We need a floor-standing gantry loader that stands beside a CNC lathe and feeds it blanks from a tray. The customer rents automation to turning shops by the month. Their units run two shifts in coolant mist and swarf, get moved from site to site, and get driven into their end stops by people who met them that morning. They want about 120 a year, and we have to build each one for under €25,000.

It should take out the finished part and put in the next blank on a single visit to the chuck, carrying up to 2 kg of each. The first job is steel blanks 30 mm in diameter and 45 mm long, at least 100 to a tray load. The chuck faces sideways towards us. Its centre is 1000 to 1200 mm above the floor, and its face is up to 900 mm from the side of our base. Nothing of ours may stand on the floor in front of the lathe. I want at least 1 m/s across and 0.5 m/s up and down, and the blank within 0.2 mm of the same place every time. A part must not drop if the air fails.

With everything moving it has to stay within 2.5 m wide, 1.2 m deep and 3.3 m high. Keep it under 700 kg so that a small forklift can place it. Sites give us one 230 V, 16 A socket, air at 6 bar, the lathe's handshake and safety signals, and a fence with a light curtain. Stopping has to follow EN 60204-1. We may drill into the floor.

The designer's answer:

**What the brief loads**

I take the moving carriage at 55 kg with its drives, arm and two parts. Of that, about 25 kg rises and falls. At 1 m/s the carriage brings ½ × 55 × 1² = 27.5 J into an end stop, and a drive that still pushes adds 19 J. A rental unit will meet that stop, so it is the governing load case.

**1. Reaching the lathe without a leg in front of it**

A portal with a leg beyond the lathe would be stiffer, but that floor is forbidden. The beam therefore overhangs to the left from two columns with centres 706 mm apart. An overhang on both sides would need about 3.1 m of width, so there is only one.

The beam is 127 mm square tube with a 7.9 mm wall. With the arm 1025 mm beyond the left column, the tube alone, held rigidly there, sags 540 N × 1025³ / (3 × 206,000 × 8.97 × 10⁶) = 0.1 mm. A bracket 785 mm long stiffens its root. Sway of the columns comes on top and must be measured.

**2. Fitting the tray into 1.2 m of depth**

A cross axis on the gantry would add weight at the end of the overhang. I move the tray instead, so the arm stays in one plane. The 570 × 560 mm tray travels 510 mm and sweeps 1070 mm. If it stayed in front of the columns, the cabinet behind them would bring the depth to about 1.33 m. So the tray passes between the columns, with 23 mm free on each side, and the cabinet hangs above it.

There are 11 × 11 nests at 48 mm pitch. An open finger clears the next blank by 9.5 mm. The nests are acetal, with wells under the blanks that catch chips.

**3. One visit to the chuck**

A single gripper would need two trips, and two arms would cost a second lift axis. Two grippers at right angles on a 45° swivel solve it: half a turn exchanges them, and also lays an upright blank level.

The swivel is an air unit of 5.6 N m. One 2 kg part 45 mm long needs 2 × 9.81 × 0.707 × 0.084 = 1.2 N m. A servo wrist would cost more and add nothing between two end positions.

Each jaw grips with 200 N. At a friction of 0.3, three hold 180 N. A part needs 2 × (9.81 + 15) = 50 N, plus 25 N from the sprung pusher that seats the blank. At the left buffer a level part pulls with 2 × 33.3 = 67 N, or 92 N with the pusher. Lift acceleration is limited to 15 m/s² to keep that margin. Check valves in the carriage's manifold are meant to keep the grip when the supply fails, but can't if a tube beyond them tears.

**4. Three axes and what drives them**

- **Traverse.** A 25 mm ball screw over 2 m would whirl near 1000 rpm, while 1 m/s at 20 mm lead needs 3000. I use a module 2 rack. A 750 W servo of 2.39 N m and a 5:1 reducer give 2.39 × 5 × 0.94 / 0.020 = 560 N, and 1680 N at peak, of which the drive allows 1250 N. Braking from 1 m/s within the shorter 35 mm after a limit switch takes 55 × 1² / (2 × 0.035) = 790 N.
- **Lift.** The same motor frame, drive plate and pinion with a 10:1 reducer give 1120 N against 245 N of weight. The motor brake holds 3.2 × 10 / 0.020 = 1600 N.
- **Tray.** A 400 W servo on a 16 × 10 screw gives 1.27 × 2π × 0.9 / 0.010 = 720 N, and 2150 N at peak. Stopping 53 kg in 10 mm takes 660 N.

The arm is a rigid hollow extrusion, 68 × 50 × 1200 mm. Raised, it tops out at 2.99 m, so the headroom spares us a telescope. Air tubes run down its bore.

In a buffer stop at 33.3 m/s² with the arm down, the lower pair of lift blocks takes (10 kg × 1.02 m + 15 kg × 0.31 m) × 33.3 / 0.172 m = 2.9 kN, plus half the push of 25 kg, 0.42 kN. Size 15 blocks are rated above 10 kN each.

**5. Straight rails on a welded frame**

A machined casting would hold the rails well, but it needs patterns and weighs more. At 120 a year I weld short pads to stock tube, relieve and straighten it, then mill and grind only the pads. Rails and racks lie against shoulders. The short lengths draw the beam less when welded. The table is built the same way.

**6. Staying upright**

A buffer stop averages 27.5 J / 0.015 m = 1.83 kN at 1.95 m height, or 3.6 kN m. At the left stop the weight resists with at most 560 × 9.81 × 0.402 = 2.2 kN m, so floor anchors are necessary. Their pull must be calculated before a site chooses them. Four open lugs at the right and back can be drilled through after levelling. A 38 mm floor plate puts 122 kg at the bottom. More ballast would eat the forklift limit and still not replace the anchors.

**7. Swarf, wiring and stopping**

Rubber lips close the table slots round narrow, pointed necks. Guide blocks have wipers, and a pump oils the carriage's eight blocks. Cabinet vents have louvred IP54 filters.

The carriage's cables leave the cabinet by a conduit, then follow the traverse chain. Only air tubes and one sensor lead go on through the lift chain. Keyed sockets at the back take mains, lathe and fence.

A stop is of category 1. The axes brake at once and the air is dumped. After 0.2 s torque is removed and the lift brake drops.

**Making**

- Base, columns, brackets: S235 plate and tube, cut and welded. Mating faces are machined afterwards and masked for powder coat.
- Guards, hood, cabinet: DC01 sheet with S235 ribs and door frame, laser cut and folded, with no tooling.
- Carriage plate, stays and wrist: aluminium, milled or sawn, anodised.
- Arm: 6063-T6 extrusion, with rail and rack seats milled in one set-up.
- Fingers: 42CrMo4, milled, serrated and hardened at the tips.
- Tray: acetal, routed.
- Bought: servos, reducers, guides, racks, ball screw, swivel, grippers, valves, chains, pendant and electrics.

**Assembly and service**

1. Weld and coat the base, fit the feet and level it.
2. Fit the table, its guides, screw, stops and cover, then slide and tray.
3. Dowel and bolt the columns, then bolt on the beam and align it in its wide holes.
4. Fit rails, racks and the beam's stops. Build carriage, arm and lift reducer on the bench and screw them to the blocks.
5. Fit the lift's motor and pinion, then the traverse drive, and set backlash in the slotted plates.
6. Fit the lift's stops, wrist, grippers, panels, cabinet, cables and guards. On site, level and anchor the loader.

The cabinet opens from behind, the hood unscrews, and a hatch opens the base. Racks, tray guides and ball screw are greased by hand.

**Check against the brief**

- One visit: met. 2 kg of each: missed. The sums above allow the grip and the torque, which are to be tested, but a buffer stop overloads the swivel. The fingers fitted take diameters of about 26 to 34 mm, so most 2 kg parts need their own fingers and tray. The swivel's end energy, estimated at 0.9 J against 1.3 J, is to be tested.
- 100 blanks: met, 121.
- Chuck height 1000–1200 mm: met, 943 to 1643 mm between switches.
- Chuck face at 900 mm: met, fingertips reach 1074 mm.
- No floor support before the lathe: met.
- Speeds: met, 1 and 0.6 m/s at no more than 3000 motor rpm.
- 0.2 mm: to be tested. Backlash of 0.15 mm means approaching from one side.
- Holding without air: to be tested for a failed supply, missed for a tube torn beyond the manifold. Against that, the grippers need check valves or springs of their own.
- Size: met, 2.2 × 1.07 × 2.99 m at the ends of travel.
- 700 kg: estimated 560 kg, to be weighed.
- Supply: 2.1 kW of 3.7 kW, with air at 6 bar. The current isn't shown to stay under 16 A; the drives' power factor must be counted in.
- EN 60204-1: category 1 provided, to be verified.
- Two shifts in mist and swarf: open until the life of guides and racks is worked out and the seals are tried in coolant.
- Moving between sites: open. The model lacks a transport lock for the carriage, and the balance on the forks is still to be calculated.
- €25,000: not costed. Stock tube with ground pads, the air swivel and shared drive parts serve it.

**Weak spots that stay open**

- It must not run unanchored. The fitter must keep the main switch locked off until all four anchors are tightened, and a plate under the switch says so. Sites use different anchors, so the plate has a field for the tightening torque that their maker gives.
- In a buffer stop at 1 m/s, a 2 kg part hanging down tilts the swivel's flange with 2 × 33.3 × 0.106 = 7.1 N m, a second part's weight with 2.1 N m and the lower gripper of about 0.7 kg with another 1.7 N m. The level gripper's weight adds 0.5 N m and the gripper head about 0.4 N m. Each gripper with its part, 2.7 kg, also lies 6.4 mm off the flange's middle, which adds 2.7 × (33.3 + 9.81) × 0.0064 = 0.7 N m. Together that is 12.5 N m at the right stop, with each part's centre 18 mm from its gripper's face. In a part 45 mm long it lies 37.5 mm out, which makes 14.2 N m, and longer parts make more. The swivel's bearings are made for 9.7 N m. Even at 0.8 m/s that would be 10.3 N m, and the brief wants 1 m/s. So a larger swivel must be chosen; it makes the arm heavier and dearer.
- At 1.25 m/s the carriage would bring 43 J into a traverse buffer, and a drive pushing at peak another 1680 N × 0.015 m = 25 J, which is past the buffer's 59 J. So the drive limits the traverse to 1 m/s and its push to 1250 N, enough for the braking above, which leaves ½ × 55 × 1² + 19 = 46 J and room for the spinning rotor and a larger swivel. On the lift, a full push would bring ½ × 25 × 0.6² + (3360 + 245) × 0.015 = 59 J and leave nothing for a heavier arm. Its drive is held to 1680 N, which makes 4.5 + (1680 + 245) × 0.015 = 33 J. A replaced drive needs these settings before it runs.
- The arm must rise above the middle guard before the carriage leaves the tray, and only the control ensures that. An interlock that keeps the carriage from crossing the guard's side, either way, while the arm is low must be added.
- The tray is meant for 400 N, so only about twenty 2 kg parts fit that limit. The buyer must say whether that is enough.

**What comes next**

Three things hold up the release:

1. Fit a larger swivel, which the model below still lacks. Its bearings must carry more than 14.2 N m, or the longest part's sum, and its end energy with 2 kg parts has to be worked out with its own table. The wrist adapter, the gripper head's flange and the air tubes then have to be designed to suit it, and the sums for lift and buffers redone with the heavier arm.
2. Drive carriage and arm into their buffers at the most that the limits on speed and push allow.
3. Cost the loader and settle the other open points above.

design.py (build123d, millimetres) builds the pieces and their assembly, and ends with product, the parts list, where each made piece names the folder of its shop programs. Its other words: bodies: what moves as one, the first standing still; joins: how the copies of a body hold; joints: a tree, each at 0 in the pose drawn; stops: copies that meet at the end of a range; loops: pins that close a linkage; couples: gears, screws, belts and cables; springs: their two ends; cables: drawn only; order: each copy with the way it comes from, and how far; show: about six seconds of the product at work; bends: pressed aside as the other moves; carries: the load of its use; yearly: how many are made in a year; spec: the ratings, loads, sizes and flows of such a product; drives: what moves each axis; tools: tool points with their payload; unit: two parts of one bought reducer or screw. Part 1 of 5:

FILE: design.py
"""Gantry loading cell for a lathe: traverse, lift, tray slide, and a twin gripper on a 45 degree swivel."""
import math
from functools import cache

from build123d import *


X, Y, Z = Vector(1, 0, 0), Vector(0, 1, 0), Vector(0, 0, 1)
CUT = Mode.SUBTRACT

# Stock: sheet by gauge, plate and bar in sixteenths of an inch
GA16, GA14, GA11 = 1.52, 1.9, 3.04
PL3, PL4, PL5, PL6, PL8, PL10, PL12 = 4.76, 6.35, 7.94, 9.53, 12.7, 15.88, 19.05
INCH = 25.4
BEND_R, GROUND = 3, 0.45  # what the grinder takes off a welded plate

# Screws
PITCH = {3: 0.5, 4: 0.7, 5: 0.8, 6: 1, 8: 1.25, 10: 1.5, 12: 1.75, 20: 2.5}
CLEAR = {3: 3.4, 4: 4.5, 5: 5.5, 6: 6.6, 8: 9, 10: 11, 12: 13.5}
CAP_HEAD = {3: 5.5, 4: 7, 5: 8.5, 6: 10, 8: 13, 10: 16, 12: 18}  # ISO 4762
BUTTON_HEAD = {3: 5.7, 4: 7.6, 5: 9.5, 6: 10.5}  # ISO 7380
CAP_KEY, BUTTON_KEY = {3: 2.5, 4: 3, 5: 4, 6: 5, 8: 6, 10: 8, 12: 10}, {3: 2, 4: 2.5, 5: 3, 6: 4}
SUNK_HEAD, DOWEL_FIT, LEAD_IN = 2.24, 0.02, 0.5
DIAMOND_LAND, DIAMOND_HEAD = 1, {"rack": 5.92, "swivel": 4.95, "head": 5.95}  # their holes may lie 0.24, 0.15 and 0.17 nearer or farther
SHIM, SHIM_SLOT, SHIM_T = (35, 30), 9, 1.5  # laminated, peeled to the gap at assembly

# Base
BASE_HALF, BASE_FRONT, BASE_REAR = 420, -275, 230
BASE_Z, LEDGE_H, BASE_H = 95, 515, 795
RISER_FRONT, RISER_REAR = -50, 135
CHEEK_FLANGE, CHEEK_R = 42, 10
PANEL_HALF = BASE_HALF - CHEEK_FLANGE
FOOT_X, FOOT_Y = 402, (-325, 255)
FOOT_D, FOOT_H, FOOT_PAD = 90, 168, 9
LUG_W, LUG_L, LUG_NOSE, LUG_RIB = 80, 140, 30, 52
FLOOR_T, RISER_TOP_T, PENDANT_HOLE = 1.5 * INCH, PL12 - GROUND, (300, -150)
ANCHOR_W, ANCHOR_L, ANCHOR_REACH, SIDE_ANCHOR_Y, REAR_ANCHOR_X = 60, 130, 45, (-120, 80), (-250, 60)
SOCKET_X, SOCKET_Z, SOCKET_PITCH = (170, 250, 330), 380, 56
HATCH, HATCH_AT, HATCH_LAP, BASE_EARTH = (400, 340), (-110, 270), 22, (170, 310)
AIR_UNIT_Y, AIR_UNIT_Z, AIR_UNIT_PITCH, AIR_UNIT_DROP = 82, 782, 56, 12
DUMP_VALVE_AT, DUMP_VALVE_PITCH, DUMP_PORTS = (-290, 182), 56, {"in": (-37, 0, 38), "out": (-37, 0, 16), "coil": (-25, 0, 72)}

# Columns
COLUMN, COLUMN_WALL, TUBE_R = 3.5 * INCH, INCH / 4, INCH / 2
SOLE_T, HEAD_T = 16, PL8 - GROUND
COLUMN_X, COLUMN_Y, COLUMN_Z = 353, COLUMN / 2, BASE_Z + BASE_H + SOLE_T
BAY_HALF = COLUMN_X - COLUMN / 2 - SHIM_T  # cabinet and panels hang between the columns, with a shim on each side
SOLE_W, SOLE_D, SOLE_BOLTS = 130, 176, (84, 140)
SOLE_DOWELS = [(-20, -72), (20, 72)]
RIB_BASE, RIB_H = 38, 105
CABLE_WAY, CABLE_BORE, CABLE_HOLE, LEAD_HOLE = 48, 40, 25, 14
AIR_HOLE_Y, AIR_HOLE_Z = -6, 1050

# Beam; its pieces are measured from the middle of its section
BEAM, BEAM_WALL, BEAM_Z = 5 * INCH, 5 / 16 * INCH, 1952
BEAM_LEFT, BEAM_RIGHT = -1560, 540
COLUMN_H = BEAM_Z - BEAM / 2 - HEAD_T - COLUMN_Z
BRACKET_L, BRACKET_H, BRACKET_TIP = 785, 168, 50
BRACKET_HOLES = [(-88, -70, 94), (-220, -55, 66)]
BRACKET_BOLT_PITCH, HEAD_BOLTS, HEAD_HALF = 94, (156, 88), 103
BRACKET_BOLTS = [-106 - k * BRACKET_BOLT_PITCH for k in range(8)] + [HEAD_BOLTS[0] / 2]
PAD, X_RAIL_Z, X_RAIL_L = 9.2, 40, 2080
X_RAIL_START = (BEAM_LEFT + BEAM_RIGHT - X_RAIL_L) / 2
LOWER_PAD_W, UPPER_PAD_W, SHOULDER_W, SHOULDER_H = 1.25 * INCH, 2.375 * INCH, 6, 2  # rails and racks lie against a shoulder
LOWER_PADS, UPPER_PADS, PAD_GAP = 5, 3, 2  # short lengths with gaps between them draw the beam less
END_SCREWS, END_OPENING = 70, 76
TROUGH_W, TROUGH_H, TROUGH_LIP = 74, 78, 46
TROUGH_SCREWS, TROUGH_SCREW_Z = [BEAM_LEFT + 90 + 320 * k for k in range(7)], 30
CONDUIT_X, CONDUIT_Z, CONDUIT_D, CONDUIT_WALL, CONDUIT_BORE = -490, 1482, 42.5, 1.2, 34

# Profile rails to ISO 12090: rail width and height, screw, seat of its head; block width, length, top, underside, hole pitches
GUIDE = {20: dict(w=20, h=17.5, screw=5, seat=9, block_w=44, block_l=77.5, top=30, under=4.6, holes=(36, 32)),
         15: dict(w=15, h=15, screw=4, seat=9.7, block_w=34, block_l=61.4, top=28, under=4.3, holes=(26, 26))}
RAIL_PITCH, RAIL_END, RAIL_PLAY = 60, 20, 0.04

# Rack drives
MODULE, TEETH, RACK, PRESSURE_ANGLE, BACKLASH = 2, 20, 24, 20, 0.15
PINION_R, TOOTH = MODULE * TEETH / 2, math.pi * MODULE
X_RACK_TEETH, Z_RACK_TEETH, RACK_HOLE_STEP, RACK_HOLE_Z, RACK_SEAT, RACK_DOWEL_L = 160, 140, 20, 9, 7, 32
X_RATIO, Z_RATIO, SCREW_LEAD = 5, 10, 10
PINION_HUB, PINION_FACE, PINION_BORE, KEY = 16, 30, 20, 6
REDUCER_L, REDUCER_PILOT, END_WASHER_D, END_WASHER_T = 88, 60, 28, 5
SERVO = {750: dict(frame=80, pilot=70, circle=90, screw=6, shaft=19, shaft_l=35, rotor=42, torque=2.39),
         400: dict(frame=60, pilot=50, circle=70, screw=5, shaft=14, shaft_l=30, rotor=30, torque=1.27)}
SERVO_FLANGE, SERVO_RPM, X_SERVO_L, Z_SERVO_L, Y_SERVO_L = 8, 3000, 97, 140, 105
SERVO_SOCKETS, SERVO_SOCKET_H, HUB_D, HUB_SCREW = {"encoder": 30, "power": 56}, 14, 42, (14, 4, 18 - REDUCER_L)
DRIVE_PLATE, DRIVE_SLOTS = (120, 80, 12), [(x, y) for x in (-51, 51) for y in (-4, 28)]

# Carriage; measured from the arm's middle, the back of the plate and the middle of the beam
ARM_X = -328
TRAVERSE, LIFT, TRAY_TRAVEL, JAW_STROKE = (-1050, 650), (-270, 470), (-405, 105), 5
PLATE_X, PLATE_Z, PLATE_T = (-99, 145), (-132, 236), 20
PLATE_TONGUE, PLATE_NOTCH, CARRIAGE_EARTH = (42, -70), (10, 48), (-55, 0, 222)
X_BLOCK_X, Z_BLOCK_Z, Z_RAIL_X = (-60, 106), (-97, 75), 20
X_RACK_Z, X_PINION_X, Z_PINION_Z = 67, -38, 168
X_PINION_Z = X_RACK_Z + RACK - MODULE + PINION_R
X_REDUCER_Y = GUIDE[20]["top"] + PINION_FACE
X_RACK_START = ARM_X + X_PINION_X - 180 * TOOTH
SPACER_W, SPACER_H = 0.75 * INCH, 2 * INCH
STAY_W, STAY_H = INCH / 2, 1.25 * INCH
STAY_X, STAY_Z = (PLATE_X[0] + STAY_W / 2, PLATE_X[1] - STAY_W / 2), PLATE_Z[1] - STAY_H / 2
STAY_SCREWS, LID_SCREWS, VALVE_SCREWS = (-8, 8), (35, 165), (60, 140)
OIL_BLOCK, OIL_BLOCK_PITCH, OIL_OUTLETS, OIL_HOLES = (-18, 214), 84, [9 * (k - 3.5) for k in range(8)], [(-2, -10), (6, 168)]
HOOD_FRONT, HOOD_REAR, HOOD_SKIRT, HOOD_SEAM = -137, 255, -90, 30
HOOD_SCREW_Y, HOOD_SCREW_Z, STRAP_Z, STRAP_PITCH = 212, 163, 28, 96

# Travel stops, measured from a bracket's heel toward the part that strikes it
STOP_W, STOP_H, STOP_FOOT, STOP_WALL, STOP_PAD_L = 32, 2.5 * INCH, 3 * INCH, INCH / 2, 56
STOP_LINE, STOP_SCREWS, STOP_CABLE = 49, [(23, 0), (41, 0)], -22
BUFFER_D, BUFFER_L, BUFFER_ROD, BUFFER_STROKE = 20, 88, 6, 15  # M20 x 1.5, 59 J; the carriage brings 46 J at full speed with its drive pushing
SWITCH, SWITCH_X, SWITCH_PITCH, SWITCH_SEAT, SWITCH_PLUG = (20, 32, 20), 66, 24, 16, (-18, 0, 13)
WARNING = {"X": (40, 35), "Y": (10, 10), "Z": (15, 25)}  # room to brake at each stop, from the near edge of the switch's face to the buffer
BUFFER_TIP = {axis: [SWITCH_X + SWITCH[0] / 2 - way for way in ways] for axis, ways in WARNING.items()}
Z_STOP_X, Z_STOP_Z = -62, (17, 157)

# Arm; measured from the middle of its lower end
ARM_W, ARM_D, ARM_L, ARM_Z = 68, 50, 1200, 1300
ARM_BORE, ARM_END_SCREWS, ARM_DOWELS = (48, 32), (56, 38), [(-29, 0), (29, 0)]
FIN_W, FIN_T, ARM_STOCK = 16, 14, 1  # the rack's seat
ARM_PORTS, Z_RAIL_START, Z_RAIL_L = (66, 730), 30, 1060
Z_PINION_X = ARM_W / 2 + RACK - MODULE + PINION_R
Z_RACK_START = BEAM_Z + Z_PINION_Z - ARM_Z - 80 * TOOTH
DOG_L, DOG_W, DOG_H, DOG_Y, DOG_PITCH = 50, INCH, 1.75 * INCH, 4, 24
DOG_Z = [BEAM_Z - ARM_Z + z + s * (tip + DOG_H / 2) - end for z, s, tip, end in zip(Z_STOP_Z, (-1, 1), BUFFER_TIP["Z"], reversed(LIFT))]
CAP_X, CAP_D, CAP_T = (-50, 58), 54, 22
ARM_FOOT_W, ARM_FOOT_T, UNION_Y, UNION_X = 80, 12, -88, [-30 + 12 * k for k in range(6)]

# Wrist; measured from the point where the two grippers' axes cross
HEAD_X, HEAD_DROP, SWIVEL_ANGLE = -44, 112, 45
SWIVEL_AXIS = Vector(math.cos(math.radians(SWIVEL_ANGLE)), 0, math.sin(math.radians(SWIVEL_ANGLE)))
HEAD_FACE, HEAD_CORNER, HEAD_BACK, HEAD_W = 38, 24, 12, 70
SWIVEL_BODY, SWIVEL_TABLE_D, SWIVEL_TABLE_H = (152, 80, 46), 75, 20
SWIVEL_BOLTS, SWIVEL_DOWELS, ADAPTER_W = (92, 32), [(-46, 0), (46, 0)], 108
FLANGE_D, FLANGE_CIRCLE, FLANGE_H, FLANGE_RECESS, FLANGE_GRIP = 63, 50, 4, 3, 23  # ISO 9409-1-50-4-M6
ADAPTER_SCREWS, ADAPTER_DOWELS = [(x, y) for x in (-8, 22) for y in (-46, 46)], [(7, -46), (7, 46)]
WRIST_DOWEL, DOWEL_L, DOWEL_PROUD = 5, 12, 5
PORT_H, TABLE_PORT_Z = 4, SWIVEL_BODY[2] + (SWIVEL_TABLE_H - FLANGE_H) / 2
GRIPPER_D, GRIPPER_H, GRIPPER_CIRCLE = 70, 44, 56
PISTON_D, WEDGE_PIN = 40, (12, 0, 34.5)
SWIVEL_PORTS, SWIVEL_SOCKET, GRIPPER_PORTS, TABLE_PORTS = [(-25 + 10 * k, 8) for k in range(6)], (0, 38), (6, 16, 26), (-18, 0, 18)
JAW_W, JAW_R, JAW_PROUD, FINGER_H, FINGER_T, FINGER_SCREWS = 12, (20, 44), 3, 27, 6, (32, 40)
JAW_COLLAR, SERRATIONS, SERRATION_DEPTH = (5, 2), range(11, 24, 2), 0.9
PUSHER_CIRCLE, PUSHER_ARM_W, PUSHER_GUIDE, PUSHER_STROKE = 40, 11, (4, 20), 8  # a gripped blank presses it in by 5
PUSHER_Z = GRIPPER_H + PUSHER_GUIDE[1] - GA11
PUSHER_SPRING = dict(wire=0.6, outer=6, active_coils=8, free_length=20, fitted_length=PUSHER_Z - GRIPPER_H)  # three give 25 N on a blank

# Energy chains: height, width, kinks in the bend, straight links before and after it
LINK = 45
X_CHAIN = dict(h=34, w=62, bend=5, before=13, after=10)
Z_CHAIN = dict(h=28, w=44, bend=12, before=9, after=9)
MAINS, POWER, ENCODER, SIGNAL, AIR, TUBE, LEAD, WIRE = 10, 8, 6, 7, 8, 4, 3, 5  # diameters of cables and tubes
X_LANES = {"lift power": (POWER, -21, 0), "lift encoder": (ENCODER, -13.5, 0), "traverse power": (POWER, -6, 0), "air": (AIR, 2.5, 0),
           "traverse encoder": (ENCODER, 10, 0), "signal": (SIGNAL, 17, 0), "oil": (TUBE, 23, 0), "earth": (TUBE, 23, 5)}
Z_BUNDLE, CLAMP_SPAN = 10, (LINK / 2 + 5, LINK / 2 + 13)
X_CHAIN_END, Z_CHAIN_X, Z_CHAIN_Z, END_LINK_PITCH = 60, 86, 193, 18

# Table; measured from its centre line, its underside and the front of the columns
TABLE_Z = BASE_Z + BASE_H
TABLE_HALF, TABLE_FRONT, TABLE_REAR, TABLE_H, PAN_R = 208, -648, 398, 80, 5
TABLE_BOLTS = [(x, y) for x in (-110, 110) for y in (-15, 100)]
TABLE_CABLE = (70, 42)
GUSSET_X, GUSSET_L, GUSSET_H, GUSSET_SCREWS, GUSSET_SCREW_Z = 152, 370, 100, (-76, -391), -24
CLEAT_W, CLEAT_H, CLEAT_END = INCH / 2, 1.5 * INCH, 18
TABLE_RIB_X, TABLE_RIB_Y = 97, (-630, 340)
COVER_SCREW_X, TABLE_SCREW_Z, CLIP_Y = 122, 18, (-488, -122)
SLOT_W, RISER_SLOT, NUT_SLOT = 34, (-628, 310), (-594, 90)
SEAL_LAP, SEAL_T, SEAL_SLIT, NECK_W, NECK_POINT = 8, 1.5, 0.4, 12, 10
Y_RAIL_X, Y_RAIL_L, Y_PAD, Y_PAD_W, Y_BLOCK_PITCH = 175, 760, 13.5, INCH, 160
SLIDE_Y = 19
Y_RAIL_START = SLIDE_Y + sum(TRAY_TRAVEL) / 2 - Y_RAIL_L / 2
SEAT_Z, SUPPORT_W, SUPPORT_H, SUPPORT_PITCH = PL3 + Y_PAD, 60, 25, 46  # BK12 and BF12 supports
FIXED_Y, FLOATING_Y, NUT_Y, Y_SERVO_Y = 102, -534, -70, 180
NUT_BLOCK_L, NUT_D, NUT_CIRCLE, NUT_TOP_SCREWS = 40, 28, 38, (-8, 8)  # 1610 flange nut, DIN 69051
MOTOR_PLATE_W, MOTOR_PLATE_H, MOTOR_PLATE_T, MOTOR_PLATE_PITCH = 84, 64, 15, 66
SCREW_PAD_W, SUPPORT_PAD_L, MOTOR_STEP = 3.75 * INCH, 40, (136, 160)
SCREW_PAD_Y, SUPPORT_PAD_Y = (FIXED_Y - SUPPORT_PAD_L / 2, Y_SERVO_Y), (FLOATING_Y - SUPPORT_PAD_L / 2, FLOATING_Y + SUPPORT_PAD_L / 2)
RISER_L, RISER_W, RISER_H, RISER_FOOT, RISER_GRIP, RISER_SCREWS = 300, 1.5 * INCH, 37, 22, 16, (-115, 0, 115)
SLIDE_Z, SLIDE_T, SLIDE_SEAT = SEAT_Z + GUIDE[15]["top"] + RISER_H, 9, 5
TRAY_W, TRAY_D, TRAY_BASE_T, NEST_T = 570, 560, 19, 20
NESTS, NEST_PITCH, NEST_D = 11, 48, 32
NEST_SINK, CHIP_WELL = 8, 22
BLANK_D, BLANK_L, GRIP_L = 30, 45, 15  # the work that tray and fingers are made for
TRAY_PINS, TRAY_SCREWS = [(271, -267), (-271, 267)], 9 * NEST_PITCH
PIN_THREAD, PIN_THREAD_Z, PIN_SEAT, PIN_SEAT_L = 10, (-23, -8.5), 11, 6
PIN_SHANK, PIN_COLLAR, PIN_D, PIN_L, PIN_BAR_D, PIN_BAR_Z = PIN_SEAT - 2 * DOWEL_FIT, 22, 9.9, 36, 4.2, 9
HOOK_X, HOOK_Y, HOOK_DROP, HOOK_PITCH = 70, -560, 37, 22

# Guards and panels; their cut edges, and those of covers, trough and door, are broken 0.3 by hand with a flap disc, and are drawn square
GUARD_Y, GUARD_TOP, GUARD_H, GUARD_DEEP_H, GUARD_STEP, GUARD_FLANGE = -265, 2014, 171, 338, -313, 30
GUARD_LEFT, GUARD_RIGHT = BEAM_LEFT - PL5 - GA11, BEAM_RIGHT + PL5 + GA11
GUARD_LIP, MID_RIB, MID_SIDE_RIB = 44, 24, 18
WINDOW, WINDOW_PITCH, WINDOW_LAST, WINDOW_ROWS = (112, 69), (160, 95), (443, -86), (11, 5, 5)
MID_HALF, MID_DEPTH, MID_Z, MID_H, MID_R = 506, 292, 1205, 275, 6
MID_WINDOW, MID_PITCH, MID_FIRST, MID_SIDE_PITCH, MID_SCREWS = (62, 36), (84, 50.5), (88, 36), 74, (50, 225)

# Cabinet; measured from the middle of its lower front edge
CABINET_Z, CABINET_H = 1400, 385
CABINET_D, OPENING, DOOR, HINGE_X, HINGE_Z, HINGE_SCREWS, LOCK_X = 230, (512, 345), (532, 365), 268, (85, 300), (60, 30), -228
CABINET_BOLTS, DUCT_Z = (50, 335), CABINET_Z + 150
ROSETTE_Z, ROSETTE_R, PANEL_SPACER, PANEL_SPACER_D = 194, 80, 8.3, 15
PANEL_FACE = GA14 + PANEL_SPACER + PL4
FILLER_FLANGE, FILLER_SCREW_Y, FILLER_GAP, APRON_H, HEAD_PANEL_H = 45, 30, 3, 189, 78
ISOLATOR, ISOLATOR_PITCH = (170, 290), 36
WARNING_PLATE, WARNING_PLATE_AT = (110, 70, 1), (160, 205)
FAN, FAN_PITCH = (160, 290), 82.5  # 92 mm fan
UNIT_Z, UNIT_PITCH, DRIVE_X, CONTROLLER_X, FILTER_X = 270, 150, (-215, -150, -85), -20, 212
FILTER_W, FILTER_T, MAT_D, MAT_T, VENT_D, DOOR_VENT = 120, 16, 96, 8, 84, (-130, 0, 90)
BOARD, BOARD_X, BOARD_T, STANDOFF = (140, 130), 98, 1.6, 10
BOARD_HOLES = [(-65, -60), (-65, 60), (0, 0), (65, -60), (65, 60)]
COILS = ("SWING_0", "SWING_180", "BLANK_SHUT", "BLANK_OPEN", "PART_SHUT", "PART_OPEN")
FRAME_SENSORS = ("TRAY_OUT", "TRAY_IN", "LEFT_END", "RIGHT_END", "STOCK_1", "STOCK_2", "AIR_OK")
CARRIAGE_SENSORS = ("ARM_UP", "ARM_DOWN", "SWUNG_0", "SWUNG_180", "BLANK_HELD", "PART_HELD")
BOARD_OUTPUTS = {name: (-51 + 14 * k, 58) for k, name in enumerate(("FAN", "OIL", *COILS))}
BOARD_INPUTS = {name: (-52 + 16 * k, y) for names, y in ((FRAME_SENSORS, -58), (CARRIAGE_SENSORS, -28)) for k, name in enumerate(names)}
BOARD_PLUGS = {"SUPPLY": (-63, 22), "VALVE_SUPPLY": (63, 22), "COMMANDS": (-48, 10), "SIGNALS": (6, 10), **BOARD_OUTPUTS, **BOARD_INPUTS}
EARTH_STUD, CABINET_EARTH, DOOR_EARTH = (225, 34), (190, 45), (170, 45)
GASKET_T, DOOR_GAP = 3, 2
DOOR_Y = CABINET_D + PL3 + DOOR_GAP
DIN_Z, DIN_L, DIN_SCREWS = 80, 460, (-220, 0, 220)  # EN 60715 rail
OILER_X, OILER_TOP, OILER_SCREW_Z, OILER_PITCH = -12, 1045, 950, 36
SENSOR_RAIL, SENSOR_RAIL_Z, STOCK_SENSOR_X = (-380, 620), 1068, (-2 * NEST_PITCH, 3 * NEST_PITCH)
SENSOR_LEAD, SENSOR_RAIL_STEPS = (COLUMN_X - 20, SENSOR_RAIL_Z - 50), range(0, 101, 25)  # the rail is set higher for longer work
SENSOR_RAIL_D, SENSOR_RAIL_H, SENSOR_RAIL_WALL = INCH, 1.5 * INCH, INCH / 8


# ---------------------------------------------------------------- features

def block(x, y, z, mode=Mode.ADD):
    """A box between two limits on each axis; a single number is a centred size."""
    spans = [sorted(s) if isinstance(s, tuple) else (-s / 2, s / 2) for s in (x, y, z)]
    with Locations(tuple(s[0] for s in spans)):
        Box(*(s[1] - s[0] for s in spans), align=Align.MIN, mode=mode)


def seats(points, out):
    """A place at each point, with its z toward out."""
    return [Plane(p, z_dir=out).location for p in points]


def bosses(points, way, d, length, mode=Mode.ADD):
    with Locations(*seats(points, way)):
        Cylinder(d / 2, length, align=(Align.CENTER, Align.CENTER, Align.MIN), mode=mode)


def disc(d, z0, z1, mode=Mode.ADD):
    bosses([(0, 0, z0)], Z, d, z1 - z0, mode)


def holes(points, way, d, depth):
    bosses(points, way, d, depth, CUT)


def cones(points, way, d, end_d, depth):
    with Locations(*seats(points, way)):
        Cone(d / 2, end_d / 2, depth, align=(Align.CENTER, Align.CENTER, Align.MIN), mode=CUT)


def blind_holes(points, way, d, depth, core, extra, point=140):
    """Holes finished to depth; their pilot goes on by extra and ends in the drill's point."""
    holes(points, way, d, depth)
    holes(points, way, core, depth + extra)
    cones([Vector(p) + way * (depth + extra) for p in points], way, core, 0, core / 2 * math.tan(math.radians(90 - point / 2)))


def blind_taps(points, way, size, depth):
    blind_holes(points, way, size, depth, round(size - PITCH[size], 1), 3 * PITCH[size])


def dowel_seats(points, way, d=WRIST_DOWEL):
    """Blind and reamed tight, for pins that are pressed in."""
    blind_holes(points, way, d - DOWEL_FIT, DOWEL_L - DOWEL_PROUD + 1, d - 0.2, 0.5, 118)


def counterbores(points, way, size, depth, through):
    holes(points, way, CAP_HEAD[size] + 1, depth)
    holes(points, way, CLEAR[size], through)


def countersinks(points, way, size, through):
    """For ISO 10642 heads."""
    head = SUNK_HEAD * size
    holes(points, way, CLEAR[size], through)
    cones(points, way, head, CLEAR[size], (head - CLEAR[size]) / 2)


def register(d, z0, z1):
    """A locating bore on the z axis with a lead-in at each end."""
    disc(d, z0, z1, CUT)
    for z, way in ((z0, Z), (z1, -Z)):
        cones([(0, 0, z)], way, d + 2 * LEAD_IN, d, LEAD_IN)


def corners(pitch_x, pitch_y, z=0):
    return [(i * pitch_x / 2, j * pitch_y / 2, z) for i in (-1, 1) for j in (-1, 1)]


def ring(circle, count, start=45, z=0):
    turns = [math.radians(start + k * 360 / count) for k in range(count)]
    return [(circle / 2 * math.cos(a), circle / 2 * math.sin(a), z) for a in turns]


def outline(plane, points):
    """A closed sketch through points; a third number is that corner's radius."""
    with BuildSketch(plane) as sketch:
        Polygon(*[p[:2] for p in points], align=None)
        for u, v, r in (p for p in points if len(p) == 3):
            fillet(sketch.vertices().sort_by_distance((u, v, 0))[0], r)
    return sketch.sketch


def rounded(plane, u, v, r):
    """A rectangle with round corners, given as for block."""
    (u0, u1), (v0, v1) = [sorted(s) if isinstance(s, tuple) else (-s / 2, s / 2) for s in (u, v)]
    return outline(plane, [(u0, v0, r), (u1, v0, r), (u1, v1, r), (u0, v1, r)])


def hexagon(plane, flats):
    with BuildSketch(plane) as sketch:
        RegularPolygon(flats / 2, 6, major_radius=False)
    return sketch.sketch


def folded(plane, points, t, r=BEND_R):
    """The section of a sheet with square bends: one face runs through the points, the metal lies to its left."""
    path = [Vector(p) for p in points]
    lefts = [Z.cross(b - a).normalized() * t for a, b in zip(path, path[1:])]
    near, far = [points[0]], [tuple(path[0] + lefts[0])[:2]]
    for p, before, after in zip(path[1:], lefts, lefts[1:]):
        radii = (r + t, r) if before.cross(after).Z > 0 else (r, r + t)
        near.append((p.X, p.Y, radii[0]))
        far.append((*tuple(p + before + after)[:2], radii[1]))
    return outline(plane, near + [points[-1], tuple(path[-1] + lefts[-1])[:2]] + far[::-1])


def windows(plane, centres, size, r):
    with BuildSketch(plane) as sketch:
        with Locations(*centres):
            RectangleRounded(*size, r)
    return sketch.sketch


def rail_holes(length):
    return [RAIL_END + k * RAIL_PITCH for k in range((length - 2 * RAIL_END) // RAIL_PITCH + 1)]


def rack_holes(teeth):
    return [k * TOOTH for k in range(RACK_HOLE_STEP // 2, teeth, RACK_HOLE_STEP)]


def rack_dowels(teeth):
    return [k * TOOTH for k in (RACK_HOLE_STEP // 4, teeth - RACK_HOLE_STEP // 4)]


def points_of(places, points):
    return [(place * Pos(*p)).position for place in places for p in points]


# ---------------------------------------------------------------- frames

def frame(origin, x_dir, z_dir):
    return Plane(origin, x_dir, z_dir).location


def chain_angles(chain, travel=0):
    """The kink before each link: the bend rolls along the chain at half the travel."""
    first = chain["before"] + travel / 2 / LINK
    count = chain["before"] + chain["bend"] - 1 + chain["after"]
    return [180 / chain["bend"] * max(0, min(k + 1, first + chain["bend"]) - max(k, first)) for k in range(count)]


def chain_span(chain):
    return LINK / math.tan(math.radians(90 / chain["bend"]))


def chain_places(chain, place):
    places = []
    for angle in chain_angles(chain):
        places.append(place * Rot(Z=angle))
        place = places[-1] * Pos(LINK, 0, 0)
    return places


AT_BASE, AT_TABLE, AT_CABINET = Pos(0, 0, BASE_Z), Pos(0, 0, TABLE_Z), Pos(0, 0, CABINET_Z)
AT_BEAM = Pos(0, COLUMN_Y, BEAM_Z)
PAD_Y = -BEAM / 2 - PAD
PLATE_Y = COLUMN_Y + PAD_Y - GUIDE[20]["top"]
ARM_Y = PLATE_Y - PLATE_T - GUIDE[15]["top"] - ARM_D / 2
AT_CARRIAGE, AT_ARM = Pos(ARM_X, PLATE_Y, BEAM_Z), Pos(ARM_X, ARM_Y, ARM_Z)
AT_HEAD = AT_ARM * Pos(HEAD_X, 0, -HEAD_DROP)
AT_SLIDE = AT_TABLE * Pos(0, SLIDE_Y, SLIDE_Z)
X_DRIVE = frame((X_PINION_X, X_REDUCER_Y, X_PINION_Z), X, -Y)  # on the carriage; z runs from the reducer's face to the pinion
Z_DRIVE = frame((Z_PINION_X, -PLATE_T, Z_PINION_Z), -Z, -Y)
SWIVEL_SEAT = frame(SWIVEL_AXIS * (HEAD_BACK - FLANGE_RECESS + SWIVEL_TABLE_H + SWIVEL_BODY[2]), Y, -SWIVEL_AXIS)  # from the head
HEAD_SEAT = frame(SWIVEL_AXIS * (HEAD_BACK - FLANGE_RECESS), Y, -SWIVEL_AXIS)
GRIPPER_SEATS = [frame((0, 0, -HEAD_FACE), -X, -Z), frame((-HEAD_FACE, 0, 0), -Z, -X)]
HEAD_DEPTH = HEAD_BACK - FLANGE_RECESS + (HEAD_FACE + HEAD_CORNER) * SWIVEL_AXIS.X
GRIPPER_DOWELS = ring(GRIPPER_CIRCLE, 3, 0)[1:]
X_STRIKERS = (PLATE_X[0], PLATE_X[1] - PLATE_NOTCH[0])
X_STOPS = [frame((ARM_X + X_STRIKERS[k] + TRAVERSE[k] + s * BUFFER_TIP["X"][k], -BEAM / 2, 0), -X * s, -Y) for k, s in enumerate((-1, 1))]
Y_STOPS = [frame((-Y_RAIL_X, SLIDE_Y + TRAY_TRAVEL[k] + s * (RISER_L / 2 + BUFFER_TIP["Y"][k]), PL3 + PL4), -Y * s, Z) for k, s in enumerate((-1, 1))]
Z_STOPS = [frame((Z_STOP_X, -PLATE_T, Z_STOP_Z[k]), Z * s, -Y) for k, s in enumerate((-1, 1))]
X_BLOCKS = [frame((x, GUIDE[20]["top"], z), X, -Y) for z in (-X_RAIL_Z, X_RAIL_Z) for x in X_BLOCK_X]
Z_BLOCKS = [frame((x, -PLATE_T - GUIDE[15]["top"], z), Z, Y) for x in (-Z_RAIL_X, Z_RAIL_X) for z in Z_BLOCK_Z]
X_CHAIN_Y = COLUMN_Y + BEAM / 2 + TROUGH_W / 2 + 2
X_CHAIN_Z = BEAM_Z - BEAM / 2 + GA14 + X_CHAIN["h"] / 2 + 1
X_CHAIN_TOP = X_CHAIN_Z + chain_span(X_CHAIN) + X_CHAIN["h"] / 2 + 1 - BEAM_Z
Z_CHAIN_Y = ARM_Y - ARM_D / 2 - GA11 - Z_CHAIN["h"] / 2 - 1 + chain_span(Z_CHAIN)
STAY_L = Z_CHAIN_Y + Z_CHAIN["h"] / 2 + 1 - PLATE_Y
X_LINKS = chain_places(X_CHAIN, frame((ARM_X + X_CHAIN_END - (X_CHAIN["before"] - X_CHAIN["after"]) * LINK, X_CHAIN_Y, X_CHAIN_Z), X, -Y))
Z_LINKS = chain_places(Z_CHAIN, frame((ARM_X + Z_CHAIN_X, Z_CHAIN_Y, BEAM_Z + Z_CHAIN_Z), Z, X))
END_LINK_SCREWS = (-END_LINK_PITCH / 2, END_LINK_PITCH / 2)
Z_ANCHOR_Z = BEAM_Z + Z_CHAIN_Z + LINK / 2 - ARM_Z
FILLER_Z = {APRON_H: CABINET_Z - FILLER_GAP - APRON_H, HEAD_PANEL_H: CABINET_Z + CABINET_H + FILLER_GAP}
FILLER_SCREWS = {h: (18, h - 18) for h in FILLER_Z}
ROSETTE = [(x, 0, ROSETTE_Z + z) for k, (x, z, _) in enumerate(ring(2 * ROSETTE_R, 8, 0)) if k % 4]
UNIT_SCREWS = [(x, 0, UNIT_Z + s * UNIT_PITCH / 2) for x in (*DRIVE_X, CONTROLLER_X, FILTER_X) for s in (-1, 1)]
BOARD_SCREWS = [(BOARD_X + x, 0, UNIT_Z + z) for x, z in BOARD_HOLES]
SUPPORT_SCREWS = [(s * SUPPORT_PITCH / 2, y) for y in (FLOATING_Y, FIXED_Y - 6.5, FIXED_Y + 6.5) for s in (-1, 1)]


# ---------------------------------------------------------------- base

def cheek(side):
    """A stepped side of the base with its four corners folded in; x = 0 is its outer face."""
    with BuildPart() as part:
        plane = Plane(origin=(0, 0, 0), x_dir=X * side, z_dir=Z * side)
        for front, rear, z0, z1 in ((BASE_FRONT, BASE_REAR, 0, LEDGE_H), (RISER_FRONT, RISER_REAR, LEDGE_H + PL4, BASE_H)):
            section = folded(plane.offset(side * z0), [(-CHEEK_FLANGE, front), (0, front), (0, rear), (-CHEEK_FLANGE, rear)], PL4, CHEEK_R)
            extrude(section, z1 - z0, dir=Z)
        relief = CHEEK_R + PL4 + 4  # bend relief under the riser's corners
        block((0, -side * PL4), (RISER_FRONT + relief, RISER_REAR - relief), (LEDGE_H, LEDGE_H + PL4))
        if side < 0:
            holes([(0, AIR_UNIT_Y + s * AIR_UNIT_PITCH / 2, AIR_UNIT_Z - AIR_UNIT_DROP) for s in (-1, 1)], X, 5, PL4)
    return part.part


def make_left_cheek():
    return cheek(-1)


def make_right_cheek():
    return cheek(1)


def inner_plan(front, rear):
    return rounded(Plane.XY, 2 * (BASE_HALF - PL4), (front + PL4, rear - PL4), CHEEK_R + 1)


def make_floor_plate():
    with BuildPart() as part:
        extrude(inner_plan(BASE_FRONT, BASE_REAR), FLOOR_T, dir=Z)
        holes([PENDANT_HOLE], Z, 20, FLOOR_T)  # M20 x 1.5 gland
    return part.part


DUMP_VALVE_SCREWS = [(0, s * DUMP_VALVE_PITCH / 2) for s in (-1, 1)]


def make_deck():
    with BuildPart() as part:
        extrude(inner_plan(BASE_FRONT, BASE_REAR), PL4, dir=Z)
        extrude(windows(Plane.XY, [(0, COLUMN_Y)], (700, 100), 20), PL4, dir=Z, mode=CUT)  # cable way
        holes(points_of([Pos(*DUMP_VALVE_AT)], DUMP_VALVE_SCREWS), Z, 5, PL4)
    return part.part


def make_base_front():
    with BuildPart() as part:
        block(2 * PANEL_HALF, (0, PL4), (0, LEDGE_H))
    return part.part


HATCH_SCREWS = [(HATCH_AT[0] + i * (HATCH[0] + HATCH_LAP) / 2, 0, HATCH_AT[1] + j * (HATCH[1] + HATCH_LAP) / 2) for i in (-1, 0, 1) for j in (-1, 1)]


def make_base_hatch():
    with BuildPart() as part:
        extrude(windows(Plane.XZ, [HATCH_AT], [size + 2 * HATCH_LAP for size in HATCH], 8), GA14, dir=Y)
        holes(HATCH_SCREWS, Y, CLEAR[5], GA14)
    return part.part


def make_base_rear():
    with BuildPart() as part:
        block(2 * PANEL_HALF, (-PL4, 0), (0, LEDGE_H))
        extrude(windows(Plane.XZ, [HATCH_AT], HATCH, 12), PL4, dir=-Y, mode=CUT)
        holes(HATCH_SCREWS + [(BASE_EARTH[0], 0, BASE_EARTH[1])], -Y, 5, PL4)
        holes([(x, 0, SOCKET_Z) for x in SOCKET_X], -Y, 30, PL4)
        holes([(x, 0, SOCKET_Z + s * SOCKET_PITCH / 2) for x in SOCKET_X for s in (-1, 1)], -Y, 4, PL4)
    return part.part


def make_riser_panel():
    with BuildPart() as part:
        block(2 * PANEL_HALF, (0, PL4), (0, BASE_H - LEDGE_H))
        block(2 * (BASE_HALF - CHEEK_R), (0, PL4), (0, PL4))  # ears that close the cheeks' reliefs
    return part.part


def make_riser_top():
    with BuildPart() as part:
        extrude(inner_plan(RISER_FRONT, RISER_REAR), RISER_TOP_T, dir=Z)
        soles = [Pos(s * COLUMN_X, COLUMN_Y, 0) for s in (-1, 1)]
        holes(points_of(soles, corners(*SOLE_BOLTS)), Z, 12, RISER_TOP_T)
        holes(points_of(soles, SOLE_DOWELS), Z, 8 - DOWEL_FIT, RISER_TOP_T)
        holes(points_of(soles, [(0, 0)]), Z, CABLE_WAY, RISER_TOP_T)
        holes([TABLE_CABLE], Z, CABLE_BORE, RISER_TOP_T)
        holes(TABLE_BOLTS, Z, 10, RISER_TOP_T)
    return part.part


def make_foot_lug():
    with BuildPart() as part:
        extrude(rounded(Plane.XY, LUG_W, (-LUG_NOSE, LUG_L - LUG_NOSE), 14), PL10, dir=-Z)
        holes([(0, 0, 0)], -Z, 20, PL10)
    return part.part


def make_anchor_lug():
    """For one of the site's M16 floor anchors, which is drilled through it once the base is level"""
    with BuildPart() as part:
        extrude(rounded(Plane.XY, (ANCHOR_W / 2 - ANCHOR_L, ANCHOR_W / 2), ANCHOR_W, 14), PL10, dir=-Z)
        holes([(0, 0, 0)], -Z, 22, PL10)
    return part.part


def rib(base, height):
    with BuildPart() as part:
        extrude(outline(Plane.YZ, [(0, 0), (0, height), (-8, height), (-base, 8), (-base, 0)]), PL5 / 2, both=True)
    return part.part


def make_lug_rib():
    return rib(LUG_RIB, LUG_RIB)


def make_levelling_foot():
    with BuildPart() as part:
        r = FOOT_D / 2
        revolve(outline(Plane.XZ, [(0, FOOT_PAD), (r, FOOT_PAD), (r, 22, 6), (16, 36, 8), (10, 52), (10, FOOT_H - 2), (8, FOOT_H), (0, FOOT_H)]), Axis.Z)
        extrude(hexagon(Plane.XY.offset(FOOT_H), 10), 10, dir=-Z, mode=CUT)  # levelled with a hex key
    return part.part


def make_foot_pad():
    with BuildPart() as part:
        disc(FOOT_D - 2, 0, FOOT_PAD)
        fillet(part.edges().sort_by(Axis.Z)[0], 3)
    return part.part


def make_cord_gland():
    with BuildPart() as part:
        extrude(hexagon(Plane.XY, 24), 22)
        disc(20, -9, 0)
        disc(POWER, -9, 22, CUT)
    return part.part


def panel_socket(pins, pin_d):
    with BuildPart() as part:
        extrude(rounded(Plane.XY, 44, 72, 5), 4, dir=Z)
        extrude(rounded(Plane.XY, 38, 42, 4), 28, dir=Z)
        block(30, 34, (12, 28), CUT)
        bosses(ring(20, pins, 90, 12), Z, pin_d, 10)
        disc(26, -14, 0)
        holes([(0, s * SOCKET_PITCH / 2, 0) for s in (-1, 1)], Z, CLEAR[4], 4)
    return part.part


# ---------------------------------------------------------------- columns and beam

def column(side):
    """z = 0 is the lower end of the tube; side is -1 on the left."""
    half = COLUMN / 2
    with BuildPart() as part:
        with BuildSketch():
            RectangleRounded(COLUMN, COLUMN, TUBE_R)
            offset(amount=-COLUMN_WALL, mode=CUT)
        extrude(amount=COLUMN_H)
        inner, across = -side * half, X * side
        holes([(inner, 0, CABINET_Z + z - COLUMN_Z) for z in CABINET_BOLTS], across, 6, COLUMN_WALL)
        holes([(inner, 0, DUCT_Z - COLUMN_Z)], across, CABLE_WAY, COLUMN_WALL)
        holes([(0, half, DUCT_Z - COLUMN_Z)], -Y, CABLE_WAY, COLUMN_WALL)  # hand hole
        holes([(inner, FILLER_SCREW_Y - half, z0 + z - COLUMN_Z) for h, z0 in FILLER_Z.items() for z in FILLER_SCREWS[h]], across, 5, COLUMN_WALL)
        holes([(0, -half, MID_Z + z - COLUMN_Z) for z in MID_SCREWS], Y, 6, COLUMN_WALL)
        holes([(0, half, SENSOR_RAIL_Z + step - COLUMN_Z) for step in SENSOR_RAIL_STEPS], -Y, 6, COLUMN_WALL)
        if side < 0:
            holes([(OILER_X + s * 14, half, OILER_SCREW_Z - COLUMN_Z) for s in (-1, 1)], -Y, 5, COLUMN_WALL)
            holes([(-half, AIR_HOLE_Y, AIR_HOLE_Z - COLUMN_Z)], X, 22, COLUMN_WALL)  # air and oil lines go in here
        else:
            holes([(SENSOR_LEAD[0] - COLUMN_X, half, SENSOR_LEAD[1] - COLUMN_Z)], -Y, LEAD_HOLE, COLUMN_WALL)
    return part.part


def make_left_column():
    return column(-1)


def make_right_column():
    return column(1)


def make_column_sole():
    with BuildPart() as part:
        extrude(rounded(Plane.XY, SOLE_W, SOLE_D, 8), SOLE_T, dir=-Z)
        holes(corners(*SOLE_BOLTS), -Z, CLEAR[12], SOLE_T)
        holes(SOLE_DOWELS, -Z, 8 + DOWEL_FIT, SOLE_T)
        holes([(0, 0, 0)], -Z, CABLE_WAY, SOLE_T)
    return part.part


def make_diamond_pin():
    """Relieved toward the round dowel, so that it only keeps the column from turning"""
    with BuildPart() as part:
        add(dowel(8, 28))
        for s in (-1, 1):
            extrude(outline(Plane.XY.offset(16), [(s * 0.6, -5), (s * 2.6, 0), (s * 0.6, 5), (s * 5, 5), (s * 5, -5)]), 12, dir=Z, mode=CUT)
    return part.part


def make_column_rib():
    return rib(RIB_BASE, RIB_H)


def head_bolts(xs):
    return [(x, s * HEAD_BOLTS[1] / 2, 0) for x in xs for s in (-1, 1)]


def head_plate(left, bolts):
    with BuildPart() as part:
        extrude(rounded(Plane.XY, (left, HEAD_HALF), BEAM, 6), HEAD_T, dir=Z)
        holes(bolts, Z, 10.5, HEAD_T)  # wide, under washers: the beam is aligned on them
        holes([(0, 0, 0)], Z, CABLE_HOLE, HEAD_T)
    return part.part


def make_bracket_flange():
    return head_plate(-COLUMN / 2 - BRACKET_L - 10, head_bolts(BRACKET_BOLTS))


def make_column_head():
    return head_plate(-HEAD_HALF, corners(*HEAD_BOLTS))


def make_bracket_web():
    with BuildPart() as part:
        shape = [(0, 0), (-BRACKET_L, 0), (-BRACKET_L, -BRACKET_TIP, 24), (-540, -72, 600), (-32, -BRACKET_H, 20), (0, -BRACKET_H)]
        extrude(outline(Plane.XZ, shape), PL5 / 2, both=True)
        for x, z, d in BRACKET_HOLES:
            holes([(x, -PL5 / 2, z)], Y, d, PL5)
    return part.part


BEAM_BOLTS = points_of([Pos(-COLUMN_X, 0, -BEAM / 2)], head_bolts(BRACKET_BOLTS)) + points_of([Pos(COLUMN_X, 0, -BEAM / 2)], corners(*HEAD_BOLTS))


def make_beam():
    with BuildPart() as part:
        with BuildSketch(Plane.YZ.offset(BEAM_LEFT)):
            RectangleRounded(BEAM, BEAM, TUBE_R)
            offset(amount=-BEAM_WALL, mode=CUT)
        extrude(amount=BEAM_RIGHT - BEAM_LEFT)
        holes(BEAM_BOLTS, Z, 8, BEAM_WALL)
        holes([(s * COLUMN_X, 0, -BEAM / 2) for s in (-1, 1)], Z, CABLE_HOLE, BEAM_WALL)
        holes([(x, BEAM / 2, TROUGH_SCREW_Z - BEAM / 2) for x in TROUGH_SCREWS], -Y, 5, BEAM_WALL)
        holes(points_of(X_STOPS, STOP_SCREWS), Y, 8, BEAM_WALL)
        holes(points_of(X_STOPS, [(STOP_CABLE, 0)]), Y, LEAD_HOLE, BEAM_WALL)
        holes([(s * COLUMN_X, 0, BEAM / 2) for s in (-1, 1)], -Z, CABLE_WAY, BEAM_WALL)  # hand holes
    return part.part


def make_beam_end():
    with BuildPart() as part:
        extrude(rounded(Plane.YZ, BEAM - 8, BEAM - 8, 9), PL5, dir=X)
        holes([(0, y, z) for y, z, _ in corners(END_SCREWS, END_SCREWS)], X, 6, PL5)
        holes([(0, 0, 0)], X, END_OPENING, PL5)  # for drawing in the switch's lead
    return part.part


X_PAD_EDGE, LOWER_PAD_PITCH = GUIDE[20]["w"] / 2 + SHOULDER_W, len(rail_holes(X_RAIL_L)) // LOWER_PADS * RAIL_PITCH
LOWER_PAD_SPAN = (X_RAIL_START, X_RAIL_START + LOWER_PAD_PITCH - RAIL_PITCH + 2 * RAIL_END)
UPPER_PAD_PITCH = (X_RAIL_L + PAD_GAP) / UPPER_PADS
UPPER_PAD_SPANS = [(X_RAIL_START + k * UPPER_PAD_PITCH, X_RAIL_START + (k + 1) * UPPER_PAD_PITCH - PAD_GAP) for k in range(UPPER_PADS)]


def pad_seats(span, with_rack):
    heights = [(-GUIDE[20]["w"] / 2, X_PAD_EDGE)] + [(X_RACK_Z - X_RAIL_Z, UPPER_PAD_W - X_PAD_EDGE)] * with_rack
    return [(span, (-SHOULDER_H, 0), z) for z in heights]


def rail_pad(span, with_rack):
    """A bar on the beam's front, machined after welding; y = 0 is its seat and z = 0 the middle of its rail."""
    racks = [Pos(X_RACK_START + k * X_RACK_TEETH * TOOTH, 0, X_RACK_Z + RACK_HOLE_Z - X_RAIL_Z) for k in range(2)]
    drilled = {5: [Vector(X_RAIL_START + x, 0, 0) for x in rail_holes(X_RAIL_L)]}
    if with_rack:
        drilled[6] = points_of(racks, [(x, 0) for x in rack_holes(X_RACK_TEETH)])
        drilled[6 - DOWEL_FIT] = points_of(racks, [(x, 0) for x in rack_dowels(X_RACK_TEETH)])
    with BuildPart() as part:
        block(span, (-SHOULDER_H, PAD), (-X_PAD_EDGE, (UPPER_PAD_W if with_rack else LOWER_PAD_W) - X_PAD_EDGE))
        for seat in pad_seats(span, with_rack):
            block(*seat, CUT)
        for d, points in drilled.items():
            holes([p for p in points if span[0] < p.X < span[1]], Y, d, PAD)
    return part.part


def make_lower_pad():
    return rail_pad(LOWER_PAD_SPAN, False)


def make_left_upper_pad():
    return rail_pad(UPPER_PAD_SPANS[0], True)


def make_upper_pad():
    return rail_pad(UPPER_PAD_SPANS[1], True)


def make_right_upper_pad():
    return rail_pad(UPPER_PAD_SPANS[2], True)


def make_chain_trough():
    with BuildPart() as part:
        section = folded(Plane.YZ.offset(BEAM_LEFT), [(0, TROUGH_LIP), (0, 0), (TROUGH_W, 0), (TROUGH_W, TROUGH_H)], GA14)
        extrude(section, BEAM_RIGHT - BEAM_LEFT, dir=X)
        holes([(x, 0, TROUGH_SCREW_Z) for x in TROUGH_SCREWS], Y, CLEAR[5], GA14)
        holes([(x, TROUGH_W, TROUGH_SCREW_Z) for x in TROUGH_SCREWS], -Y, 11, GA14)  # for the screwdriver
        middle = X_CHAIN_Y - COLUMN_Y - BEAM / 2
        holes([(CONDUIT_X, middle, 0)], Z, 40.5, GA14)
        holes([(X_LINKS[0].position.X + LINK / 2, middle + y, 0) for y in END_LINK_SCREWS], Z, CLEAR[4], GA14)
    return part.part


# ---------------------------------------------------------------- guides, racks and drives, all bought

def rail_section(size, play=0):
    half, top = GUIDE[size]["w"] / 2 + play, GUIDE[size]["h"] + play
    side = [(half, 0), (half, top - 10), (half - 2, top - 8), (half - 2, top - 5 - 2 * play), (half, top - 3 - 2 * play), (half, top - 1), (half - 1, top)]
    return outline(Plane.YZ, side + [(-y, z) for y, z in reversed(side)])


def rail(size, length):
    g = GUIDE[size]
    with BuildPart() as part:
        extrude(rail_section(size), length, dir=X)
        counterbores([(x, 0, g["h"]) for x in rail_holes(length)], -Z, g["screw"], g["h"] - g["seat"], g["h"])
    return part.part


@cache
def guide_block(size):
    """A ball block with its two end caps and wipers; z = 0 is the rail's seat."""
    g = GUIDE[size]
    with BuildPart() as part:
        block(g["block_l"] - 24, g["block_w"], (g["under"], g["top"]))
        block(g["block_l"], g["block_w"] - 1, (g["under"], g["top"] - 1))
        extrude(rail_section(size, RAIL_PLAY), g["block_l"], both=True, mode=CUT)
        holes(corners(*g["holes"], g["top"]), -Z, g["screw"], g["screw"] + 1)
    return part.part


def rack(teeth):
    """It begins in the middle of a gap; the teeth point to +z, and screws and dowels go in from -y."""
    slope, root = math.tan(math.radians(PRESSURE_ANGLE)), RACK - 2.25 * MODULE
    tip, foot = TOOTH / 4 - MODULE * slope, TOOTH / 4 + 1.25 * MODULE * slope
    flanks = [((k + 0.5) * TOOTH + x, z) for k in range(teeth) for x, z in ((-foot, root), (-tip, RACK), (tip, RACK), (foot, root))]
    with BuildPart() as part:
        extrude(outline(Plane.XZ, [(0, 0), (0, root), *flanks, (teeth * TOOTH, root), (teeth * TOOTH, 0)]), RACK / 2, both=True)
        counterbores([(x, -RACK / 2, RACK_HOLE_Z) for x in rack_holes(teeth)], Y, 6, RACK_SEAT, RACK)
        holes([(x, -RACK / 2, RACK_HOLE_Z) for x in rack_dowels(teeth)], Y, 6 + DOWEL_FIT, RACK)
    return part.part

def make_pinion():
    base, root, tip = PINION_R * math.cos(math.radians(PRESSURE_ANGLE)), PINION_R - 1.25 * MODULE, PINION_R + MODULE

    def involute(r):
        angle = math.acos(min(base / r, 1))
        return math.tan(angle) - angle

    def flank(r, side):
        angle = (TOOTH / 2 - BACKLASH) / 2 / PINION_R + involute(PINION_R) - involute(r)
        return r * math.cos(angle), side * r * math.sin(angle)

    with BuildSketch() as tooth:
        with BuildLine():
            for side in (-1, 1):
                Polyline((0, 0), flank(base, side))
                ThreePointArc(flank(base, side), flank(PINION_R, side), flank(tip, side))
            Line(flank(tip, -1), flank(tip, 1))
        make_face()
    with BuildPart() as part:
        with BuildSketch(Plane.XY.offset(PINION_FACE)):
            Circle(root)
            with PolarLocations(0, TEETH):
                add(tooth.sketch)
        extrude(amount=RACK, dir=Z)
        disc(33, PINION_HUB, PINION_FACE)
        disc(PINION_BORE + 0.02, PINION_HUB, PINION_FACE + RACK, CUT)
        block((0, PINION_BORE / 2 + 2.8), KEY + 0.02, (PINION_HUB, PINION_FACE + RACK), CUT)  # DIN 6885
    return part.part


KEY_Z, KEY_L, KEY_SEAT = 35, 28, PINION_BORE / 2 - 3.5


def make_pinion_key():
    with BuildPart() as part:
        with BuildSketch(Plane.YZ.offset(KEY_SEAT)):
            with Locations((0, KEY_Z)):
                SlotOverall(KEY_L, KEY, rotation=90)
        extrude(amount=KEY)
    return part.part


@cache
def make_reducer():
    """Planetary reducer; z = 0 is its output face."""
    s = SERVO[750]
    with BuildPart() as part:
        extrude(rounded(Plane.XY, s["frame"], s["frame"], 8), 12, dir=-Z)
        disc(s["frame"] - 4, -REDUCER_L, 0)
        extrude(rounded(Plane.XY.offset(-REDUCER_L), s["frame"], s["frame"], 8), 28, dir=Z)
        disc(REDUCER_PILOT - 0.03, 0, 5)
        chamfer(part.edges().sort_by(Axis.Z)[-1], 0.5)
        disc(25.06, -30, 5, CUT)
        disc(40.06, -30.05, -9.95, CUT)
        disc(s["pilot"], -REDUCER_L, 4 - REDUCER_L, CUT)
        disc(HUB_D + 0.06, -REDUCER_L, 42.05 - REDUCER_L, CUT)
        disc(16, -REDUCER_L, -30, CUT)
        holes([HUB_SCREW], Y, 10, s["frame"] / 2)  # reaches the hub's screw
        holes(ring(s["circle"], 4), -Z, 6, 12)
        holes(ring(s["circle"], 4, z=-REDUCER_L), Z, 6, 15)
    return part.part


@cache
def make_reducer_output():
    end = PINION_FACE + RACK - 0.5
    with BuildPart() as part:
        disc(40, -30, -10)
        disc(25, -10, PINION_HUB)
        disc(PINION_BORE, PINION_HUB, end)
        chamfer(part.edges().sort_by(Axis.Z)[-1], 0.8)
        add(make_pinion_key(), mode=CUT)
        disc(6, end - 15, end, CUT)
        disc(14.5, -30, -15, CUT)
    return part.part


@cache
def make_reducer_input():
    """The sun wheel with its clamping hub."""
    with BuildPart() as part:
        disc(HUB_D, 8 - REDUCER_L, 42 - REDUCER_L)
        disc(14, 42 - REDUCER_L, -16)
        disc(SERVO[750]["shaft"], 8 - REDUCER_L, 37 - REDUCER_L, CUT)
        block((0, HUB_D), 1.5, (8 - REDUCER_L, 28 - REDUCER_L), CUT)
        holes([HUB_SCREW], Y, CAP_HEAD[5] + 1, HUB_D)
        holes([HUB_SCREW], -Y, CLEAR[5], HUB_SCREW[1])
        holes([HUB_SCREW], -Y, 5, HUB_D)
    return part.part


def servo(watts, length):
    """Case with encoder cap and two keyed sockets on its +y side; z = 0 is its flange face."""
    s = SERVO[watts]
    with BuildPart() as part:
        extrude(rounded(Plane.XY, s["frame"], s["frame"], 6), length - 18, dir=-Z)
        reach = s["frame"] - s["circle"] * math.sqrt(0.5) + CAP_HEAD[s["screw"]] + 3
        extrude(windows(Plane.XY.offset(-SERVO_FLANGE), [p[:2] for p in corners(s["frame"], s["frame"])], (reach, reach), 6), length, dir=-Z, mode=CUT)
        disc(s["frame"] - 8, -length, 18 - length)
        fillet(part.edges().sort_by(Axis.Z)[0], 4)
        for z in SERVO_SOCKETS.values():
            block(24, (s["frame"] / 2, s["frame"] / 2 + SERVO_SOCKET_H), (z - 10 - length, z + 10 - length))
        disc(s["pilot"] - 0.03, 0, 3)
        disc(s["shaft"] + 0.06, -50, 3, CUT)
        disc(s["rotor"] + 0.06, -50.05, -14.95, CUT)
        holes(ring(s["circle"], 4), -Z, CLEAR[s["screw"]], SERVO_FLANGE)
    return part.part


@cache
def rotor(watts):
    with BuildPart() as part:
        disc(SERVO[watts]["rotor"], -50, -15)
        disc(SERVO[watts]["shaft"], -15, SERVO[watts]["shaft_l"])
        chamfer(part.edges().sort_by(Axis.Z)[-1], 0.8)
    return part.part


# ---------------------------------------------------------------- carriage

def make_pinion_washer():
    with BuildPart() as part:
        disc(END_WASHER_D, -END_WASHER_T, 0)
        chamfer(part.edges().sort_by(Axis.Z)[-1], 0.5)
        countersinks([(0, 0, 0)], -Z, 6, END_WASHER_T)
    return part.part


def make_drive_plate():
    """Carries a reducer; its slots set the pinion's backlash"""
    length, width, t = DRIVE_PLATE
    with BuildPart() as part:
        extrude(rounded(Plane.XY, length, width, 4), t, dir=Z)
        register(REDUCER_PILOT, 0, t)
        counterbores(ring(SERVO[750]["circle"], 4, z=t), -Z, 6, 6.5, t)
        with BuildSketch():
            with Locations(*DRIVE_SLOTS):
                SlotCenterToCenter(3, CLEAR[6], rotation=90)
        extrude(amount=t, mode=CUT)
    return part.part


STAY_HOLES = [(x, 0, STAY_Z + z) for x in STAY_X for z in STAY_SCREWS]
OIL_BLOCK_HOLES = [(OIL_BLOCK[0] + s * OIL_BLOCK_PITCH / 2, 0, OIL_BLOCK[1]) for s in (-1, 1)]
